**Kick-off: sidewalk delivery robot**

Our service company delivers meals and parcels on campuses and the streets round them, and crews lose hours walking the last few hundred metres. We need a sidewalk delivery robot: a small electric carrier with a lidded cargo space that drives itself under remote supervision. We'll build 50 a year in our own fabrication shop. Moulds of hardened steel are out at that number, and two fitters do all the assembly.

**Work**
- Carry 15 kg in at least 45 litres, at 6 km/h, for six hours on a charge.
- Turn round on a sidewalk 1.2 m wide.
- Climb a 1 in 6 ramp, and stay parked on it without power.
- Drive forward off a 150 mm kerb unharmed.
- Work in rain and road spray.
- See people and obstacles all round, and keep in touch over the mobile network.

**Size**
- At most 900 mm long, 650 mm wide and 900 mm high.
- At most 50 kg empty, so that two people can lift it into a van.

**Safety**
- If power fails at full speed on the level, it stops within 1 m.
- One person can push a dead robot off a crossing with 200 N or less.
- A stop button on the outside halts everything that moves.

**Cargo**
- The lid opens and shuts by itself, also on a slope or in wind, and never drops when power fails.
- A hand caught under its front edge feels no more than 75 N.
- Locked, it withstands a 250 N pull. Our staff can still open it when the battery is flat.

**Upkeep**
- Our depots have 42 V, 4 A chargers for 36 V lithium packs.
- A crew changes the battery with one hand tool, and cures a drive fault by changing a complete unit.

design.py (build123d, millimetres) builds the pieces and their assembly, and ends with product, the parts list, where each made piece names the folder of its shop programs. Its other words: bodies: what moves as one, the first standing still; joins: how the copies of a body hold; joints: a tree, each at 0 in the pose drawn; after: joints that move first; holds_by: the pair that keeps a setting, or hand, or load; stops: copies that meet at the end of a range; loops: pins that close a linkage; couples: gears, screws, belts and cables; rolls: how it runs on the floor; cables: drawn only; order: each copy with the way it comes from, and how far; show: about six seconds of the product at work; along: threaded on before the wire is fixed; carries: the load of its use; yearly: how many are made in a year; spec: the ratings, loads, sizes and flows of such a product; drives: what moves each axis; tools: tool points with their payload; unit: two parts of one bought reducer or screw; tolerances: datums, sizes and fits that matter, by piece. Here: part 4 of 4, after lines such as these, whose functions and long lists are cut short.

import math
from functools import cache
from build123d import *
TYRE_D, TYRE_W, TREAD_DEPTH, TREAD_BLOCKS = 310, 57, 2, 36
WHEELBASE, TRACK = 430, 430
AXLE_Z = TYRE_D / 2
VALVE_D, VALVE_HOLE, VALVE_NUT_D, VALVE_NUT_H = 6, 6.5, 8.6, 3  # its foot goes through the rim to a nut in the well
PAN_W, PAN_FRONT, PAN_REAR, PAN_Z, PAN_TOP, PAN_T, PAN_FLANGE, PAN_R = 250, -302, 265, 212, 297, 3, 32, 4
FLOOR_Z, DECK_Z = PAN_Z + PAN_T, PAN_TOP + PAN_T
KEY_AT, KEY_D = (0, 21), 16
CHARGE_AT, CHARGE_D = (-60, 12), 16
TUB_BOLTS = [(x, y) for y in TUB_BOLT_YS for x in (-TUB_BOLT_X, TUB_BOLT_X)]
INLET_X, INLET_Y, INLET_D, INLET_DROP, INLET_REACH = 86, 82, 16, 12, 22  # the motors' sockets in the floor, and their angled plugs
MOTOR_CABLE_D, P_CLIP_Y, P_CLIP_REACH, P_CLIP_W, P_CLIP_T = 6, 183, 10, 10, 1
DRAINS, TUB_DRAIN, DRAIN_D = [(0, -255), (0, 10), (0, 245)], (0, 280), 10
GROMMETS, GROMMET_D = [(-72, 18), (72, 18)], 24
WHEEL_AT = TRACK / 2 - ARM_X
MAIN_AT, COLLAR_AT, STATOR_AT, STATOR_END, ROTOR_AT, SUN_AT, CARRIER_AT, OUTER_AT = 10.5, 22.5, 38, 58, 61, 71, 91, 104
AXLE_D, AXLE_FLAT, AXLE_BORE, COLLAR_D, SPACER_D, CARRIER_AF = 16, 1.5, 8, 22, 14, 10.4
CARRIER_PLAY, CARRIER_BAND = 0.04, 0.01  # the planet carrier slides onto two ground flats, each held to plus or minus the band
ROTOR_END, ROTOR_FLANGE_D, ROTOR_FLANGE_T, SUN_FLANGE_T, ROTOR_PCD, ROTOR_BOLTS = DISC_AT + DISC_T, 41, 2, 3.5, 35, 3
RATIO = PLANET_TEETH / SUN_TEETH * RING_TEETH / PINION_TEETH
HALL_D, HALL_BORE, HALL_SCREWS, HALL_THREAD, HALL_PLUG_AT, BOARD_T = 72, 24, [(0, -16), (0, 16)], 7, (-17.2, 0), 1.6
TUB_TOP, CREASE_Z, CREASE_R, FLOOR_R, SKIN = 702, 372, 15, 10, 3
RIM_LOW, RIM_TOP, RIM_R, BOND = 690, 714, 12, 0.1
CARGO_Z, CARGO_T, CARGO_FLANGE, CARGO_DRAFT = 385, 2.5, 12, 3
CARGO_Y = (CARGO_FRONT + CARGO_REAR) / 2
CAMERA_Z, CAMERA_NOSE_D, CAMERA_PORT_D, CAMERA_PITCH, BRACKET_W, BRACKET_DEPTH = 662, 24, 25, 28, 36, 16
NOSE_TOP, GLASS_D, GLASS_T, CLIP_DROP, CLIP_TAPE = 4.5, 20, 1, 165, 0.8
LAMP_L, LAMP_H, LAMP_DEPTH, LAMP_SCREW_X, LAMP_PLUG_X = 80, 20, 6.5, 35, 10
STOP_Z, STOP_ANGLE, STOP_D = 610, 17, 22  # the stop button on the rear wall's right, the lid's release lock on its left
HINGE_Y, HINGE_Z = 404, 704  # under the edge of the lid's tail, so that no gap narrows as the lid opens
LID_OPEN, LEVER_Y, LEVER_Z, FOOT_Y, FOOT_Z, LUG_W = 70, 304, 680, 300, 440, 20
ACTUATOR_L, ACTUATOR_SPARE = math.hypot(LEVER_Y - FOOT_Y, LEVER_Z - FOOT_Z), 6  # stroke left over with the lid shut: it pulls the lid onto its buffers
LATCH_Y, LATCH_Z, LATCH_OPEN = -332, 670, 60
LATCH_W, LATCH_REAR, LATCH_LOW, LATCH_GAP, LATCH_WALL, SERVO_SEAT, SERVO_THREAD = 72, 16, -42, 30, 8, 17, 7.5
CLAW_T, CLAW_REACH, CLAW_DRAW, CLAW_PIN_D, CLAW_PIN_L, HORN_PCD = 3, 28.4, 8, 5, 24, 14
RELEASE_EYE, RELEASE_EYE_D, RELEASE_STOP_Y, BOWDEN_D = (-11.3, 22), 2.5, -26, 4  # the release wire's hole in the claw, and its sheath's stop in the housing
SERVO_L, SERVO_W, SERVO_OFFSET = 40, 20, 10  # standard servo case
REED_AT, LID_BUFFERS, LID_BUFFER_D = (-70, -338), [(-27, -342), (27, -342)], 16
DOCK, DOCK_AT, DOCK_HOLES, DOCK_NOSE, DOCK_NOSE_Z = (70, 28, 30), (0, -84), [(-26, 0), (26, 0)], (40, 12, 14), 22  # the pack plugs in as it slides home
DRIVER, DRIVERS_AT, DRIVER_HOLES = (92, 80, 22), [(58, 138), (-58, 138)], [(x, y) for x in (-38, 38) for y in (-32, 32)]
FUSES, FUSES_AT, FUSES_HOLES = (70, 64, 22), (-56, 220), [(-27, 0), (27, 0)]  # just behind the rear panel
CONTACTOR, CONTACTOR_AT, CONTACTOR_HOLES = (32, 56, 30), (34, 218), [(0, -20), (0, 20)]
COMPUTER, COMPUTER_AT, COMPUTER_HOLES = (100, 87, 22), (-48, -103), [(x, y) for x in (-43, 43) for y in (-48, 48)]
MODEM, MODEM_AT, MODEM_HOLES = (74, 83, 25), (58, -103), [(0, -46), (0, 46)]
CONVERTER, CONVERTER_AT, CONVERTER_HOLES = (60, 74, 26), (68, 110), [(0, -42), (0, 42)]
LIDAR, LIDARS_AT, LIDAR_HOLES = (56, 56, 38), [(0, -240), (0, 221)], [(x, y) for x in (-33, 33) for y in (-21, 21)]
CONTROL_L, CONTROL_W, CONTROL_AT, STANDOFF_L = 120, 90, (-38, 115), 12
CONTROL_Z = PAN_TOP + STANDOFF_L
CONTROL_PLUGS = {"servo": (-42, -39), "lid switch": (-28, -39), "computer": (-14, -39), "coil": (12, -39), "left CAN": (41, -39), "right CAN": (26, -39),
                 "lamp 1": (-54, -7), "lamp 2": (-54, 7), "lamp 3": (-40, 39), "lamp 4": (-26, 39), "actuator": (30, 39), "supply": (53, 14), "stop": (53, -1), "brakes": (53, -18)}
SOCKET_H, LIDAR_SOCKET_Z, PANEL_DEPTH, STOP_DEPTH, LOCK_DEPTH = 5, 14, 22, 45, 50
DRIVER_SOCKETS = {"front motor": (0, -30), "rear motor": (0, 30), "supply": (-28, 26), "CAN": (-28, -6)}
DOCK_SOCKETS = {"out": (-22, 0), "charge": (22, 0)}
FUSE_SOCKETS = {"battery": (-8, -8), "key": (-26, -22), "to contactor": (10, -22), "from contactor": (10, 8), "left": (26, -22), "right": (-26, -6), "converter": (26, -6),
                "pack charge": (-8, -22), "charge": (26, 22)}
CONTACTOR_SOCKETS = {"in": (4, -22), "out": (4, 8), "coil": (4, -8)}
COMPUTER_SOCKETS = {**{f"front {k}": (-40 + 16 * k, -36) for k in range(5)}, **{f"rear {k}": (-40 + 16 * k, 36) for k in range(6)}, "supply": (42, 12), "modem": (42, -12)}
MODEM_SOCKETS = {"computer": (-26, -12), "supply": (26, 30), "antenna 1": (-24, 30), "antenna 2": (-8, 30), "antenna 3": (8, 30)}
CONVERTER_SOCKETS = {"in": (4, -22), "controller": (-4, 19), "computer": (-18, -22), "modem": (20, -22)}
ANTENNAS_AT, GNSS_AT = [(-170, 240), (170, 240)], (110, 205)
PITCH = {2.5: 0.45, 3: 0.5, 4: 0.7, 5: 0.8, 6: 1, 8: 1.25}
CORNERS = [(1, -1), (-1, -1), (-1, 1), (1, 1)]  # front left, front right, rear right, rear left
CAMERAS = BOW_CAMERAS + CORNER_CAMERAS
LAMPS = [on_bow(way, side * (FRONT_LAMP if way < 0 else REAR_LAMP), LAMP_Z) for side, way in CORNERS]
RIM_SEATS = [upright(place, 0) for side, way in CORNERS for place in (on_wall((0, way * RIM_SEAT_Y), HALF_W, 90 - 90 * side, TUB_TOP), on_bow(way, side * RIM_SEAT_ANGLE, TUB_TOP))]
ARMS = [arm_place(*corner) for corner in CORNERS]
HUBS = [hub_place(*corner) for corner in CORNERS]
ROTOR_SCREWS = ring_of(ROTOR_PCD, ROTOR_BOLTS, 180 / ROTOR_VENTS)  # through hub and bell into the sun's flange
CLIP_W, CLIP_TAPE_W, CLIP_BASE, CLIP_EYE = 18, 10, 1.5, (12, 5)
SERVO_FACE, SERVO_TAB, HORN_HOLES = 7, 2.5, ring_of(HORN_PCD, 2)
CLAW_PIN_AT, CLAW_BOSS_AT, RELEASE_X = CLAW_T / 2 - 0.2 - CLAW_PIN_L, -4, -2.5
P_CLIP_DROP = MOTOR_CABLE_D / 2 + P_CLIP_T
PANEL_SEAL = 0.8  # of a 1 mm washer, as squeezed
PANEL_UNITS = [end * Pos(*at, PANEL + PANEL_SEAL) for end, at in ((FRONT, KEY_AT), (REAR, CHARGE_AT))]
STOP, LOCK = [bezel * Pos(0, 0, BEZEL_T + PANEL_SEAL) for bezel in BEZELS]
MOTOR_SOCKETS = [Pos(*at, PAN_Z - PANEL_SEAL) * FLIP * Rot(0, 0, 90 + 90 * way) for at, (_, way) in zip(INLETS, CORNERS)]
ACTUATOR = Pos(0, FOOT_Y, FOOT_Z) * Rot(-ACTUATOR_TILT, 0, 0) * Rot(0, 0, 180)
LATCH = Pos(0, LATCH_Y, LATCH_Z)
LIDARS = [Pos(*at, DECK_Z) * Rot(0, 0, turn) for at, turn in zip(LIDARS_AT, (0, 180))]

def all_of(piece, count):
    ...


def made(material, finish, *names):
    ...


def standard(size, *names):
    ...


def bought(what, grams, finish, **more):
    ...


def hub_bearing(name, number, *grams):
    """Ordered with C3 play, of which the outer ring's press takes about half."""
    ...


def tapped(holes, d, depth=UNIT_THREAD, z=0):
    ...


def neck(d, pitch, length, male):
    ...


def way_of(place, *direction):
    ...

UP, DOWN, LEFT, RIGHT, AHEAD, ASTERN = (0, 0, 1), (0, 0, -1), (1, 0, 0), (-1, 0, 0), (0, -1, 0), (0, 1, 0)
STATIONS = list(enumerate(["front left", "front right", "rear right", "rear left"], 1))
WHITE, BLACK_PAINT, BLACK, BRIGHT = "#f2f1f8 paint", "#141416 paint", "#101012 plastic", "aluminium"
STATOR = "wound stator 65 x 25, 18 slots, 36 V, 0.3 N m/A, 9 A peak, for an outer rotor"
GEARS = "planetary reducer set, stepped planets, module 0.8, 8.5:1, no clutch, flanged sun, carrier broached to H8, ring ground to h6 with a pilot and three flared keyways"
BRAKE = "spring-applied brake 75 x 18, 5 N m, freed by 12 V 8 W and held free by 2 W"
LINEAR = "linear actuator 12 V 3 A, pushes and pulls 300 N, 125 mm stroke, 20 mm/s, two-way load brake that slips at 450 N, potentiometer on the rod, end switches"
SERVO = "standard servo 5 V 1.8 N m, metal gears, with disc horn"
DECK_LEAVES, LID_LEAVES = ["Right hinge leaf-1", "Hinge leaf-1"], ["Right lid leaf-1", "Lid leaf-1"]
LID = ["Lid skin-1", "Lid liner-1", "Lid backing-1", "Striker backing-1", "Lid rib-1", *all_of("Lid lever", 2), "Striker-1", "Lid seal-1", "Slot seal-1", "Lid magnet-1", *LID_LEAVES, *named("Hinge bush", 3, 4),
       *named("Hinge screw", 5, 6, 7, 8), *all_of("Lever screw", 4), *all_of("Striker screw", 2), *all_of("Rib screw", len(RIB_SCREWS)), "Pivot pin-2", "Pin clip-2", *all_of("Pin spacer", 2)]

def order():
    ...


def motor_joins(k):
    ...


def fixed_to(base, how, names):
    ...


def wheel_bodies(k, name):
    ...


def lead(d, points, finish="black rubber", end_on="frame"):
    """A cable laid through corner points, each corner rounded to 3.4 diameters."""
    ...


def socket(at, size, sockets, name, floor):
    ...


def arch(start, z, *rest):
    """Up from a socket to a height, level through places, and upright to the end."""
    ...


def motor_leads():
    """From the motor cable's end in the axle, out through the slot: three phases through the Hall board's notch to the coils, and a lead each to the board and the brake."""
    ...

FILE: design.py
def cables():
    driver = lambda side, name: socket(DRIVERS_AT[side < 0], DRIVER, DRIVER_SOCKETS, name, FLOOR_Z)
    dock = lambda name: socket(DOCK_AT, DOCK, DOCK_SOCKETS, name, FLOOR_Z)
    fuses = lambda name: socket(FUSES_AT, FUSES, FUSE_SOCKETS, name, FLOOR_Z)
    contactor = lambda name: socket(CONTACTOR_AT, CONTACTOR, CONTACTOR_SOCKETS, name, FLOOR_Z)
    computer = lambda name: socket(COMPUTER_AT, COMPUTER, COMPUTER_SOCKETS, name, DECK_Z)
    modem = lambda name: socket(MODEM_AT, MODEM, MODEM_SOCKETS, name, DECK_Z)
    converter = lambda name: socket(CONVERTER_AT, CONVERTER, CONVERTER_SOCKETS, name, DECK_Z)
    plug = lambda name: (CONTROL_AT[0] + CONTROL_PLUGS[name][0], CONTROL_AT[1] + CONTROL_PLUGS[name][1], CONTROL_Z + BOARD_T)
    at = lambda place, *point: tuple((place * Pos(*point)).position)
    signal, power = GROMMETS
    low, high = 270, PAN_TOP - 12  # the two levels above the cross tubes
    found = []

    for arm, inlet, (side, way) in zip(ARMS, MOTOR_SOCKETS, CORNERS):
        x, under, mouth = side * INLET_X, PAN_Z - P_CLIP_DROP, at(inlet, 0, INLET_REACH, INLET_DROP)
        found.append(lead(MOTOR_CABLE_D, [at(arm, 0, 0, COLLAR_AT), (x, way * WHEELBASE / 2, AXLE_Z), (x, way * WHEELBASE / 2, under), (x, way * (P_CLIP_Y - 12), under), at(inlet, 0, INLET_REACH + 14, INLET_DROP), mouth]))
        found += [lead(d, [at(arm, *point) for point in points], finish) for d, points, finish in motor_leads()]
        found.append(lead(5, arch(at(inlet, 0, 0, -PANEL_DEPTH), 278, driver(side, "front motor" if way < 0 else "rear motor"))))
    brake_pole = lambda side, way, out: (side * (INLET_X + 4.3 * out), way * INLET_Y, PAN_Z - PANEL_SEAL + PANEL_DEPTH)
    found += [lead(3, arch(brake_pole(side, 1, 1), low, brake_pole(side, -1, 1))) for side in (1, -1)]

    for d, name, inlet in ((7, "out", "battery"), (4, "charge", "pack charge")):
        found.append(lead(d, arch(dock(name), 276, fuses(inlet)), "red rubber"))
    found += [lead(4, arch(fuses("to contactor"), low, contactor("in")), "red rubber"), lead(4, arch(contactor("out"), low, fuses("from contactor")), "red rubber")]
    found += [lead(6, arch(fuses(name), 276, driver(side, "supply")), "red rubber") for side, name in ((1, "left"), (-1, "right"))]
    key = at(PANEL_UNITS[0], -(KEY_D - 3) / 2, 0, 4 - PANEL_DEPTH)
    fold = [(-107, y, z) for y, z in ((140, key[2]), (-95, key[2]), (-150, 230), (-270, 230), (-270, 258), (-180, 258), (-180, 286), (key[1] + 10, 286))]  # slack, for taking the front cover off
    found.append(lead(4, [*arch(fuses("key"), key[2], key)[:2], *fold, (-60, key[1], key[2]), key]))
    charge = at(PANEL_UNITS[1], 0, 0, -PANEL_DEPTH)
    found.append(lead(4, [charge, (charge[0], 222, charge[2]), (20, 215, high), (*fuses("charge")[:2], high), fuses("charge")], "red rubber"))
    found.append(lead(4, arch(fuses("converter"), 280, (*power, 355))[:-1] + arch((*power, 280), 355, converter("in"))[1:], "red rubber"))

    risers = [("coil", contactor("coil"), (-3, -3)), ("left CAN", driver(1, "CAN"), (3, -3)), ("right CAN", driver(-1, "CAN"), (3, 3)), ("brakes", brake_pole(1, 1, -1), (-2, 3)), ("brakes", brake_pole(-1, 1, -1), (-6, 1))]
    for k, (name, start, (u, v)) in enumerate(risers):
        found.append(lead(3.5, [start, (*start[:2], 282)] + arch((signal[0] + u, signal[1] + v, 282), 338 + 4 * k, plug(name))))

    found += [lead(4, arch(converter("controller"), 352, plug("supply")), "red rubber"), lead(4, arch(converter("computer"), 352, computer("supply")), "red rubber"),
              lead(3.5, arch(converter("modem"), 348, modem("supply")), "red rubber"), lead(4, arch(computer("modem"), 348, modem("computer")), "blue rubber"),
              lead(3, arch(computer("rear 2"), 354, plug("computer")))]
    for lidar, name in zip(LIDARS, ("front 2", "rear 3")):
        start, out = (at(lidar, 0, LIDAR[1] / 2 + SOCKET_H + more, LIDAR_SOCKET_Z) for more in (0, 16))
        found.append(lead(3.5, [start] + arch(out, 358, computer(name))))

    def climb(d, start, z, k, lane, *last):
        """Under the liner to the wall below a camera, up through one lane of its clip, and on to the last points."""
        on = lambda up, depth: at(CAMERAS[k], 3.6 * lane, up, -depth)
        (side, way), foot, near = CORNERS[k % 4], on(z - CAMERA_Z, behind), SKIN + CLIP_TAPE + CLIP_BASE + CLIP_EYE[1] / 2
        level = arch(start, z, *[(side * 95, -228 if way < 0 else 180)] * (k > 3), foot)[:-1]
        return lead(d, [*level, on(-CLIP_DROP - 50, near), on(-CLIP_DROP + 40, near), *last])

    behind = BRACKET_DEPTH + 24
    from_behind = lambda place, x, depth: (at(place, x, -40, -depth - 18), at(place, x, 0, -depth - 18), at(place, x, 0, -depth))
    from_below = lambda end: ((*end[:2], 610), end)
    names = ("front 3", "front 1", "rear 1", "rear 4", "front 4", "front 0", "rear 0", "rear 5")
    found += [climb(3, computer(name), 364 + 3 * (k > 3), k, 0, *from_behind(CAMERAS[k], 0, BRACKET_DEPTH + BOARD_T + SOCKET_H)) for k, name in enumerate(names)]
    found += [climb(3, plug(f"lamp {k + 1}"), 371, k, side, *from_behind(LAMPS[k], LAMP_PLUG_X, LAMP_DEPTH + BOARD_T)) for k, (side, _) in enumerate(CORNERS)]
    found += [climb(3, plug("servo"), 375, 0, -1, *from_below((36, LATCH_Y, LATCH_Z - SERVO_OFFSET - SERVO_L / 2))), climb(2.5, plug("lid switch"), 378, 1, 1, *from_below((*REED_AT, RIM_TOP - SKIN - 6))),
              lead(5, arch(plug("actuator"), 375, at(ACTUATOR, 0, 35, 12)), end_on="actuator"),
              climb(4, plug("stop"), 367, 2, 1, at(STOP, 0, -40, -STOP_DEPTH - 22), at(STOP, 0, 0, -STOP_DEPTH - 22), at(STOP, 0, 0, -STOP_DEPTH))]

    # The release cable: its sheath runs between liner and wall. Its wire pulls the claw open, and goes slack when the servo does so.
    sheath_stop = lambda z: at(LATCH, RELEASE_X, RELEASE_STOP_Y, LATCH_LOW + z)
    round_liner = [(x, y, 570) for x, y in ((222, 200), (222, -275), (185, -312), (40, -325), sheath_stop(0)[:2])]
    found.append(lead(BOWDEN_D, [at(LOCK, 0, 0, -LOCK_DEPTH), at(LOCK, 0, 0, -LOCK_DEPTH - 25), *round_liner, sheath_stop(3)]))
    found.append(lead(1.2, [sheath_stop(6), at(LATCH, RELEASE_X, *RELEASE_EYE)], "stainless steel", end_on="claw"))
    aerials = [(6, 1, (*ANTENNAS_AT[0], RIM_TOP - SKIN - 3)), (7, 1, (*GNSS_AT, RIM_TOP - SKIN - 12)), (7, -1, (*ANTENNAS_AT[1], RIM_TOP - SKIN - 3))]
    return found + [climb(2.8, modem(f"antenna {n}"), 376, k, lane, *from_below(end)) for n, (k, lane, end) in enumerate(aerials, 1)]


LEVER_ARM = Vector(0, LEVER_Y - HINGE_Y, LEVER_Z - HINGE_Z)
OPEN_ARM = LEVER_ARM.rotate(Axis.X, -LID_OPEN)
OPEN_ROD = Vector(0, HINGE_Y - FOOT_Y, HINGE_Z - FOOT_Z) + OPEN_ARM
STROKE, LEAST_LEVER = OPEN_ROD.length - ACTUATOR_L, OPEN_ARM.cross(OPEN_ROD.normalized()).length
PUSH_RATED, PUSH_PEAK, PUSH_SLIP, PUSH_SPEED = 300, 400, 450, 20  # of the lid's actuator: N and mm/s
MOTOR_RATED, MOTOR_PEAK, GEAR_EFFICIENCY, TOP_SPEED = 0.9, 2.7, 0.9, 6  # N m, N m at 9 A, and km/h
PAYLOAD = 15  # kg

product = {
    "name": "Sidewalk delivery robot",
    "yearly": 50,
    "pieces": {
        **made("aluminium 5052-H32", BRIGHT, "Chassis pan", "End frame", "Front cover", "Rear panel", "Deck plate", "Battery cage", "Cargo bearer", "Nut strip",
               "Deck backing", "Lid backing", "Striker backing", "Actuator hanger"),
        **made("aluminium 6061-T6", BRIGHT, "Side plate", "Cross tube", "Wheel arm", "Rotor hub", "Hub cap", "Hinge leaf", "Right hinge leaf", "Lid leaf", "Right lid leaf",
               "Lid rib", "Battery runner", "Battery stop"),
        **made("aluminium A356", BRIGHT, "Wheel"),  # the lacquer seals its pores
        **made("aluminium 6061-T6", BLACK_PAINT, "Hub shell", "Motor cover"),
        **made("alloy steel 42CrMo4", "zinc steel", "Axle"),  # from quenched and tempered bar
        **made("structural steel S355", "zinc steel", "Clamp plate"),
        **made("mild steel S235", "zinc steel", "Rotor bell", "Axle spacer", "Lid lever"),
        **made("stainless steel 304", "stainless steel", "Claw", "Striker"),
        **made("stainless steel 420", "stainless steel", "Pivot pin"),
        **made("acetal (POM)", BLACK, "Hinge bush", "Pin spacer"),
        **made("foam", "black rubber", "Cover gasket"),  # closed-cell EPDM sponge
        **made("ASA", WHITE, "Tub", "Rim deck", "Lid skin", "Lid liner"),
        **made("HDPE", "#e6e4f0 plastic", "Cargo liner", "Liner grip"),
        **made("acrylic", BLACK, "Front band", "Corner window", "Rear window", "Camera ring", "Name plate", "Slot coaming"),
        **made("PC", BLACK, "Lidar window"),  # a grade that passes infrared
        "Head lens": {"folder": "lamp_lens", "material": "acrylic", "finish": "#8c9094 plastic"},  # both lenses are of frosted sheet, colourless or red, which spreads the light
        "Tail lens": {"folder": "lamp_lens", "material": "acrylic", "finish": "#a01818 plastic"},
        **made("PA12", BLACK, "Camera bracket", "Corner bracket", "Latch housing", "Foot strut"),
        **made("PA12", "white plastic", "Lamp holder", "Rim seat"),
        "Stop bezel": {"folder": "wall_bezel", "material": "PA12", "finish": "#f0c000 plastic"},
        "Lock bezel": {"folder": "wall_bezel", "material": "PA12", "finish": BLACK},
        **made("FR4", "green plastic", "Controller board", "Hall board", "Lamp board", "Tail board"),  # conformally coated
        "Tyre": bought("tubeless tyre 57-203", 600, "black rubber", material="rubber NR"),
        "Valve": bought("bolt-in tubeless valve, bent 90 degrees, with cap", 10, BLACK, material="brass C360", threads=[{"male": True, "d": VALVE_D, "pitch": 0.75, "from": [0, 0, VALVE_NUT_H + 1], "to": [0, 0, -3]}]),
        "Valve seal": bought("rubber washer 6 x 10 x 1", 0.1, "black rubber", material="rubber EPDM"),
        "Valve nut": bought("slotted valve nut M6 x 0.75", 1, BLACK, threads=neck(VALVE_D, 0.75, VALVE_NUT_H, False)),
        "Stator core": bought(STATOR, 290, "steel", threads=tapped(HALL_SCREWS, 2.5, HALL_THREAD, STATOR_AT)),
        "Stator winding": bought(STATOR, 170, "copper"),
        "Magnet ring": bought("neodymium magnet ring 66 x 70 x 28, N38SH, 20 poles", 83, "nickel"),
        "Sun gear": bought(GEARS, 55, "steel", threads=tapped(ROTOR_SCREWS, 3, SUN_FLANGE_T, ROTOR_END)),
        "Planet carrier": bought(GEARS, 190, "steel"),
        "Ring gear": bought(GEARS, 205, "steel"),
        "Brake body": bought(BRAKE, 350, "zinc steel"),
        "Brake disc": bought(BRAKE, 10, "#5a4a3a plastic"),
        "V ring": bought("V-ring VA 17", 1, "black rubber", material="rubber NBR"),
        "Lip seal": bought("radial lip seal 17 x 30 x 5", 5, "black rubber", material="rubber NBR"),
        "Battery": bought("slide-in lithium battery pack 36 V 14 Ah, 30 A, with handle, protection board and thermistor", 3200, "#23407a plastic"),
        "Battery dock": bought("blind-mate battery connector, 4 poles 40 A, floating nose", 72, BLACK, threads=tapped(DOCK_HOLES, 4)),
        "Dock contact": bought("plug contact 4 mm, 40 A, gold-plated, of the battery connector", 2, "brass", material="brass C360"),
        "Motor driver": bought("dual brushless motor driver 36 V, 2 x 20 A, Hall inputs, CAN", 320, BLACK_PAINT, threads=tapped(DRIVER_HOLES, 4)),
        "Motor socket": bought("sealed panel socket M16 with its angled plug, 3 poles 12 A and 8 poles 2 A", 30, BLACK, threads=neck(INLET_D, 1, 12, True)),
        "Fuse block": bought("fuse block 58 V with minus bus: 30 A main, 2 x 20 A, 2 x 5 A", 140, BLACK, threads=tapped(FUSES_HOLES, 4)),
        "Contactor": bought("DC contactor 48 V 50 A, coil 12 V 3 W", 160, "grey plastic", threads=tapped(CONTACTOR_HOLES, 4)),
        "Converter": bought("DC converter 36 V to 12 V 10 A", 260, BRIGHT),
        "Computer": bought("vision computer 12 V 20 W, 100 x 87, with inertial sensor and heat sink", 420, BLACK_PAINT),
        "Modem": bought("LTE modem with satellite receiver 12 V 5 W", 130, "grey plastic"),
        "Lidar": bought("scanning lidar 5 V 2 W, USB", 150, BLACK),
        "Camera": bought("board camera 32 x 32, M12 lens, USB 5 V 1 W", 18, BLACK),
        "Camera glass": bought("cover glass 20 x 1", 1, "clear", material="glass"),
        "Cable clip": bought("adhesive cable clip 18 x 18", 1, BLACK, material="PA6"),
        "Mobile antenna": bought("adhesive LTE antenna", 10, BLACK),
        "Satellite antenna": bought("adhesive GNSS patch antenna", 35, BLACK),
        "Lid switch": bought("reed switch, flat case, closes at 2 mT", 5, BLACK),
        "Key switch": bought("key switch M16, 48 V 5 A", 25, "chrome", threads=neck(KEY_D, 1, 12, True)),
        "Stop button": bought("emergency stop button 22 mm, normally closed, 24 V 10 A", 55, "red plastic", threads=neck(STOP_D, 1, 12, True)),
        "Release lock": bought("key release lock M22 with Bowden cable, 25 mm pull", 110, "chrome", threads=neck(STOP_D, 1, 12, True)),
        "Charge socket": bought("charge socket M16 with cap, 42 V 5 A", 20, "chrome", threads=neck(CHARGE_D, 1, 12, True)),
        "Panel seal": bought("rubber washer 16 x 19 x 1", 0.1, "black rubber", material="rubber EPDM"),
        "Stop seal": bought("rubber washer 22 x 29 x 1", 0.3, "black rubber", material="rubber EPDM"),
        "Panel nut": bought("panel nut M16 x 1", 3, "chrome", threads=neck(KEY_D, 1, 3, False)),
        "Stop nut": bought("panel nut M22 x 1", 3, BLACK, threads=neck(STOP_D, 1, 5, False)),
        "Screw seal": bought("bonded seal M4, steel ring with lip", 0.2, "zinc steel", material="rubber NBR"),  # the screw clamps on the steel ring
        "Liner washer": bought("bonded seal M5, steel ring with lip", 0.4, "zinc steel", material="rubber NBR"),
        "Bolt seal": bought("bonded seal M6, steel ring with lip", 0.4, "zinc steel", material="rubber NBR"),
        "Cover spacer": bought("spacer ring 4.3 x 8 x 2", 0.5, "stainless steel", material="stainless steel 304"),
        "Grommet": bought("open grommet for a 24 mm hole", 2, "black rubber", material="rubber EPDM"),
        "Drain": bought("duckbill drain valve for a 10 mm hole", 1, "black rubber", material="rubber EPDM"),
        "P clip": bought("P-clip for 6 mm cable", 1, BLACK, material="PA6"),
        "Rim bond": bought("polyurethane adhesive", 120, "white rubber", material="rubber"),
        "Battery buffer": bought("adhesive rubber buffer 16 x 6, 40 Shore A", 1.5, "black rubber", material="rubber EPDM"),  # each presses with 90 N; at 9 g the pack moves 1 mm of its contacts' 8
        "Lid buffer": bought("adhesive rubber buffer 16 x 12, 40 Shore A", 3, "black rubber", material="rubber EPDM"),  # over the latch housing: they take a hand's weight on the lid
        "Cage pad": bought("adhesive foam strip 20 x 3, 110 long, faced with PTFE film", 2, "black rubber", material="foam"),
        "Lid seal": bought("hollow D-section EPDM sponge seal 15 x 16, adhesive, closes by 4 mm at 32 N/m", 90, "black rubber", material="foam"),
        "Slot seal": bought("hollow D-section EPDM sponge seal 12 x 10, adhesive, closes at 40 N/m", 8, "black rubber", material="foam"),
        "Liner seal": bought("hollow D-section EPDM sponge seal 9.5 x 9.5, adhesive, closes by 1 to 6 mm at 40 N/m", 50, "black rubber", material="foam"),
        "Axle bush": bought("rubber cable bush for an 8 mm hole and a 6 mm cable", 1, "black rubber", material="rubber EPDM"),
        "Slot grommet": bought("silicone edge sleeve for a slot 8 x 8.6", 0.3, "black rubber", material="silicone"),
        "Actuator case": bought(LINEAR, 720, BLACK_PAINT),
        "Actuator rod": bought(LINEAR, 170, BRIGHT),
        "Servo case": bought(SERVO, 55, BLACK),
        "Servo horn": bought(SERVO, 5, BRIGHT, threads=[{"male": False, "d": 3, "pitch": PITCH[3], "from": [CLAW_T / 2, y, z], "to": [CLAW_T / 2 + 3.5, y, z]} for y, z in HORN_HOLES]),
        **hub_bearing("Main", 6203, 20, 45),
        **hub_bearing("Outer", 6200, 9, 23),
        **hub_bearing("Rotor", 6801, 2, 4),
        **standard("ORING 74.3x1.5", "Cover O ring"),
        **standard("MAGNET 10x5", "Lid magnet"),
        **standard("DIN6799 5", "Pin clip"),
        **standard("CLINCH M6", "Strip nut"),
        **standard("CLINCH M5", "Bearer nut"),
        **standard("CLINCH M4", "Cage nut", "Flange nut"),
        **standard("STANDOFF M3x12", "Standoff"),
        **standard("ISO2338 8x18", "Arm dowel"),
        **standard("ISO2338 5x24", "Claw pin"),
        "Hinge pin": {"bought": "ISO2338 6x35", "material": "stainless steel 303", "finish": "stainless steel"},
        **standard("ISO7089 M8", "Arm washer"),
        # Screws into metal go in with a medium thread locker, which also seals them.
        **standard("ISO4762 M8x25", "Arm screw", "Clamp screw"),  # 20 N m, and 9 N m on the clamp plate
        **standard("ISO4762 M5x20", "Wheel screw"),
        **standard("ISO4762 M2.5x6", "Hall screw"),
        **standard("ISO7380 M6x16", "Tub bolt"),
        **standard("ISO7380 M5x16", "Hinge screw"),
        **standard("ISO7380 M5x12", "Lever screw"),
        **standard("ISO7380 M5x10", "Liner screw"),
        **standard("ISO7380 M5x8", "Hanger screw", "Rib screw"),
        **standard("ISO7380 M4x16", "Cover screw"),
        **standard("ISO7380 M4x12", "Striker screw"),
        **standard("ISO7380 M4x8", "Floor screw"),
        **standard("ISO7380 M4x6", "Clip screw"),
        **standard("ISO10642 M4x12", "Flange screw"),
        **standard("ISO7380 M3x16", "Motor screw"),
        **standard("ISO7380 M3x8", "Rotor screw"),
        **standard("ISO7380 M3x6", "Board screw", "Deck screw", "Claw screw"),
        **standard("ISO4026 M3x6", "Ring screw"),
        **standard("TAPPING 2.9x9.5", "Servo screw"),
        **standard("TAPPING 2.2x6.5", "Camera screw", "Lamp screw"),
    },
    "bodies": {
        "frame": ["Chassis pan-1"],
        **{body: names for k, name in STATIONS for body, names in wheel_bodies(k, name).items()},
        "lid": LID,
        "actuator": ["Actuator case-1"],
        "rod": ["Actuator rod-1"],
        "claw": ["Servo horn-1", "Claw-1", *all_of("Claw screw", 2)],
    },
    "joins": [
        *fixed_to("Chassis pan-1", "weld", all_of("End frame", 2)),  # TIG fillets inside, unbroken and on round the ears; dressed flush on top
        *fixed_to("Deck plate-1", "glue", ["Chassis pan-1", *all_of("End frame", 2)]),  # bedded on butyl tape, which never sets: it is screwed down, and lifts off for service
        *fixed_to("Chassis pan-1", "glue", all_of("Side plate", 2)),  # flange sealant, here and under the arms: the screws carry the load
        *[[f"Wheel arm-{k}", f"Side plate-{1 + (side < 0)}", "glue"] for k, (side, _) in enumerate(CORNERS, 1)],
        *[[f"Arm dowel-{k}", f"Side plate-{1 + (side < 0)}", "press"] for k, (side, _) in enumerate(CORNERS, 1)],
        ["Tub-1", "Deck plate-1", "glue"],  # bedded on butyl tape, which never sets: the bolts carry the load
        *[[f"Strip nut-{k}", f"Nut strip-{1 + (x > 0)}", "press"] for k, (x, _) in enumerate(TUB_BOLTS, 1)],
        *fixed_to("Chassis pan-1", "press", all_of("Flange nut", 4) + all_of("Drain", len(DRAINS))),
        [f"Drain-{len(DRAINS) + 1}", "Tub-1", "press"],
        *[[f"Bearer nut-{k}", f"Cargo bearer-{k}", "press"] for k in (1, 2)],
        *fixed_to("Chassis pan-1", "glue", all_of("Battery runner", 2)),
        *fixed_to("Battery dock-1", "press", all_of("Dock contact", 4)),
        *fixed_to("Battery cage-1", "press", all_of("Cage nut", 4)),
        *fixed_to("Battery cage-1", "glue", all_of("Cage pad", 3)),
        *fixed_to("Deck plate-1", "press", all_of("Standoff", 6)),
        *fixed_to("Front cover-1", "glue", ["Cover gasket-1", *all_of("Battery stop", 2)]),  # the stops only press on their epoxy
        *[[f"Battery buffer-{k}", f"Battery stop-{k}", "glue"] for k in (1, 2)],
        ["Cover gasket-2", "Rear panel-1", "glue"],
        *[[f"Hinge bush-{k}", leaf, "press"] for k, leaf in enumerate(DECK_LEAVES + LID_LEAVES, 1)],
        *[[f"Camera glass-{k}", bracket, "glue"] for k, bracket in enumerate(all_of("Camera bracket", 4) + all_of("Corner bracket", 4), 1)],
        *fixed_to("Latch housing-1", "glue", ["Rim deck-1", "Claw pin-1"]),  # the pin is set with claw and servo in place, which lines it up
        *[join for k, _ in STATIONS for join in motor_joins(k)],
        *fixed_to("Tub-1", "glue", ["Rim bond-1", "Stop bezel-1", "Lock bezel-1", "Front band-1", "Rear window-1", "Name plate-1", *all_of("Corner window", 2), *all_of("Lidar window", 2),
                                    *all_of("Camera bracket", 4), *all_of("Corner bracket", 4), *all_of("Lamp holder", 4), *all_of("Cable clip", 8), *all_of("Cargo bearer", 2), *all_of("Nut strip", 2),
                                    *all_of("Rim seat", len(RIM_SEATS)), "Latch housing-1", "Foot strut-1"]),  # polyurethane, in joints of 0.5 to 2 that are drawn closer
        *fixed_to("Front band-1", "glue", all_of("Head lens", 2) + all_of("Camera ring", 2)),  # band and windows are bedded all over, and so close the tub's ports round lamps and cameras
        *fixed_to("Rear window-1", "glue", all_of("Tail lens", 2)),
        *fixed_to("Rim deck-1", "glue", ["Rim bond-1", "Liner seal-1", "Slot coaming-1", "Deck backing-1", "Satellite antenna-1", "Lid switch-1", *all_of("Mobile antenna", 2), *all_of("Lid buffer", 2)]),
        *fixed_to("Lid liner-1", "glue", ["Lid skin-1", "Lid backing-1", "Striker backing-1", "Lid seal-1", "Slot seal-1", "Lid magnet-1"]),
        *fixed_to("Cargo liner-1", "weld", all_of("Liner grip", 2)),  # hot air, with HDPE rod
    ],
    "joints": [
        *[{"name": f"{name} {part}", "type": "hinge", "on": "frame", "moves": f"{name} {part}", "at": list((HUBS[k - 1] * Pos(0, 0, WHEEL_AT)).position), "axis": LEFT} for k, name in STATIONS for part in ("wheel", "rotor")],
        {"name": "latch", "type": "hinge", "on": "frame", "moves": "claw", "at": [0, LATCH_Y, LATCH_Z], "axis": LEFT, "range": [0, LATCH_OPEN]},
        {"name": "lid", "type": "hinge", "on": "frame", "moves": "lid", "at": [0, HINGE_Y, HINGE_Z], "axis": RIGHT, "range": [0, LID_OPEN], "after": {"latch": LATCH_OPEN}},
        {"name": "actuator foot", "type": "hinge", "on": "frame", "moves": "actuator", "at": [0, FOOT_Y, FOOT_Z], "axis": RIGHT},
        {"name": "actuator", "type": "slide", "on": "actuator", "moves": "rod", "at": [0, FOOT_Y, FOOT_Z], "axis": way_of(ACTUATOR), "range": [-0.1, round(STROKE + 0.1, 1)], "after": {"latch": LATCH_OPEN},
         "holds_by": ["Actuator case-1", "Actuator rod-1"]},
    ],
    "tolerances": {"Axle": {"features": [{"at": [side * CARRIER_AF / 2, 0, (CARRIER_AT + OUTER_AT) / 2], "place": CARRIER_BAND} for side in (-1, 1)]}},
    "stops": [{"joint": "lid", "at": 0, "between": ["Lid liner-1", buffer]} for buffer in all_of("Lid buffer", 2)],
    "loops": [{"between": ["rod", "lid"], "at": [0, LEVER_Y, LEVER_Z], "axis": LEFT}],
    "couples": [{"follows": f"{name} rotor", "drive": f"{name} wheel", "ratio": -RATIO, "between": [f"Sun gear-{k}", f"Ring gear-{k}"], "unit": True} for k, name in STATIONS],
    "drives": [
        *[{"joint": f"{name} wheel", "by": [f"Stator core-{k}", f"Magnet ring-{k}"], "rated": round(MOTOR_RATED * RATIO * GEAR_EFFICIENCY, 1), "peak": round(MOTOR_PEAK * RATIO * GEAR_EFFICIENCY, 1),
           "speed": round(TOP_SPEED / 3.6 * 1000 / (math.pi * TYRE_D) * 360), "brake": True} for k, name in STATIONS],
        {"joint": "lid", "by": ["Actuator case-1", "Actuator rod-1"], "rated": round(PUSH_RATED * LEAST_LEVER / 1000), "peak": round(PUSH_PEAK * LEAST_LEVER / 1000), "speed": round(LID_OPEN * PUSH_SPEED / STROKE),
         "brake": True},  # its load brake holds the lid up anywhere, and yields to a hand: 35 N at the open lid's edge
        {"joint": "latch", "by": ["Servo case-1", "Servo horn-1"], "rated": 0.6, "peak": 1.8, "speed": 300, "brake": False},
    ],
    "rolls": {"along": AHEAD, "wheels": [[f"{name} wheel", f"Tyre-{k}"] for k, name in STATIONS]},
    "tools": [{"on": "Cargo liner-1", "at": [0, CARGO_Y, CARGO_Z + 100], "payload_kg": PAYLOAD}],
    "carries": [{"on": ["Cargo liner-1"], "newtons": 10 * PAYLOAD}],

    # Rails. Each lead holds both its poles, but for the contactor's two links, and ends in a keyed plug that fits no socket of another job.
    #   36 V, 30 A: battery > dock > fuse block. 42 V, 4 A: charge socket > 5 A fuse > dock > the pack's protection board.
    #   36 V drive, 28 A peak: fuse block > contactor > fuse block > 20 A to each dual driver (4 mm2, 2.5 mm2).
    #     Each driver > two sockets in the floor > motors. A motor cable holds three phases (9 A peak), six wires for Hall board and thermistor, and two for the brake.
    #   36 V, 5 A: fuse block > key switch > fuse block > converter.
    #   12 V, 10 A: converter > computer (2.7 A), modem (0.5 A), controller (4 A: the lid moves only with the brakes on).
    #     Controller, ahead of the stop button: 3.3 V for its logic; switch > four lamp boards; CAN to both drivers; serial line to the computer; inputs from lid switch and actuator's potentiometer.
    #     Controller, behind the stop button, which so cuts all six drives: switch > contactor's coil (0.25 A); switch > the motors' sockets > four brakes (2.7 A to free them, then 0.7 A);
    #     bridge > lid actuator (3 A); 5 V regulator > latch servo (2 A). A watchdog's reset lets switches and bridge go.
    #     The bridge reverses the closing lid when the rod lags or pulls 100 N, which is 31 N at the front edge. Only over the last 8 mm, against the seals, does it pull with 300 N.
    #     The claw starts when both potentiometer and lid switch show the lid down.
    #   5 V, 2.5 A: the computer's USB > eight cameras and two lidars.
    #   Modem: Ethernet to the computer, and a coaxial lead to each of three antennas.
    "cables": cables(),
    "order": order(),
    "show": [{"move": {"roll": 700}, "seconds": 2}, {"light": True, "seconds": 0.3}, {"move": {"latch": LATCH_OPEN}, "seconds": 0.4}, {"move": {"lid": LID_OPEN}, "seconds": 1.5},
             {"move": {"lid": 0}, "seconds": 1.2}, {"move": {"latch": 0}, "seconds": 0.3}, {"move": {"roll": 0}, "seconds": 1.2}],
    "spec": {"grams": 40000, "volts": 36, "watts": 80, "run_hours": 6,
             "loads": [{"on": "Claw-1", "newtons": 250, "way": UP, "at": [0, LATCH_Y, LATCH_Z + CLAW_REACH]},  # a hand's pull on the locked lid
                       {"on": "Pivot pin-2", "newtons": PUSH_SLIP, "way": UP, "at": [0, LEVER_Y, LEVER_Z]},  # the most that the actuator's brake passes
                       *[{"on": stop, "newtons": 250, "way": AHEAD} for stop in all_of("Battery stop", 2)],  # the pack at 9 g, and the buffers' own push
                       {"on": "Wheel-1", "newtons": 800, "way": UP}]},
}
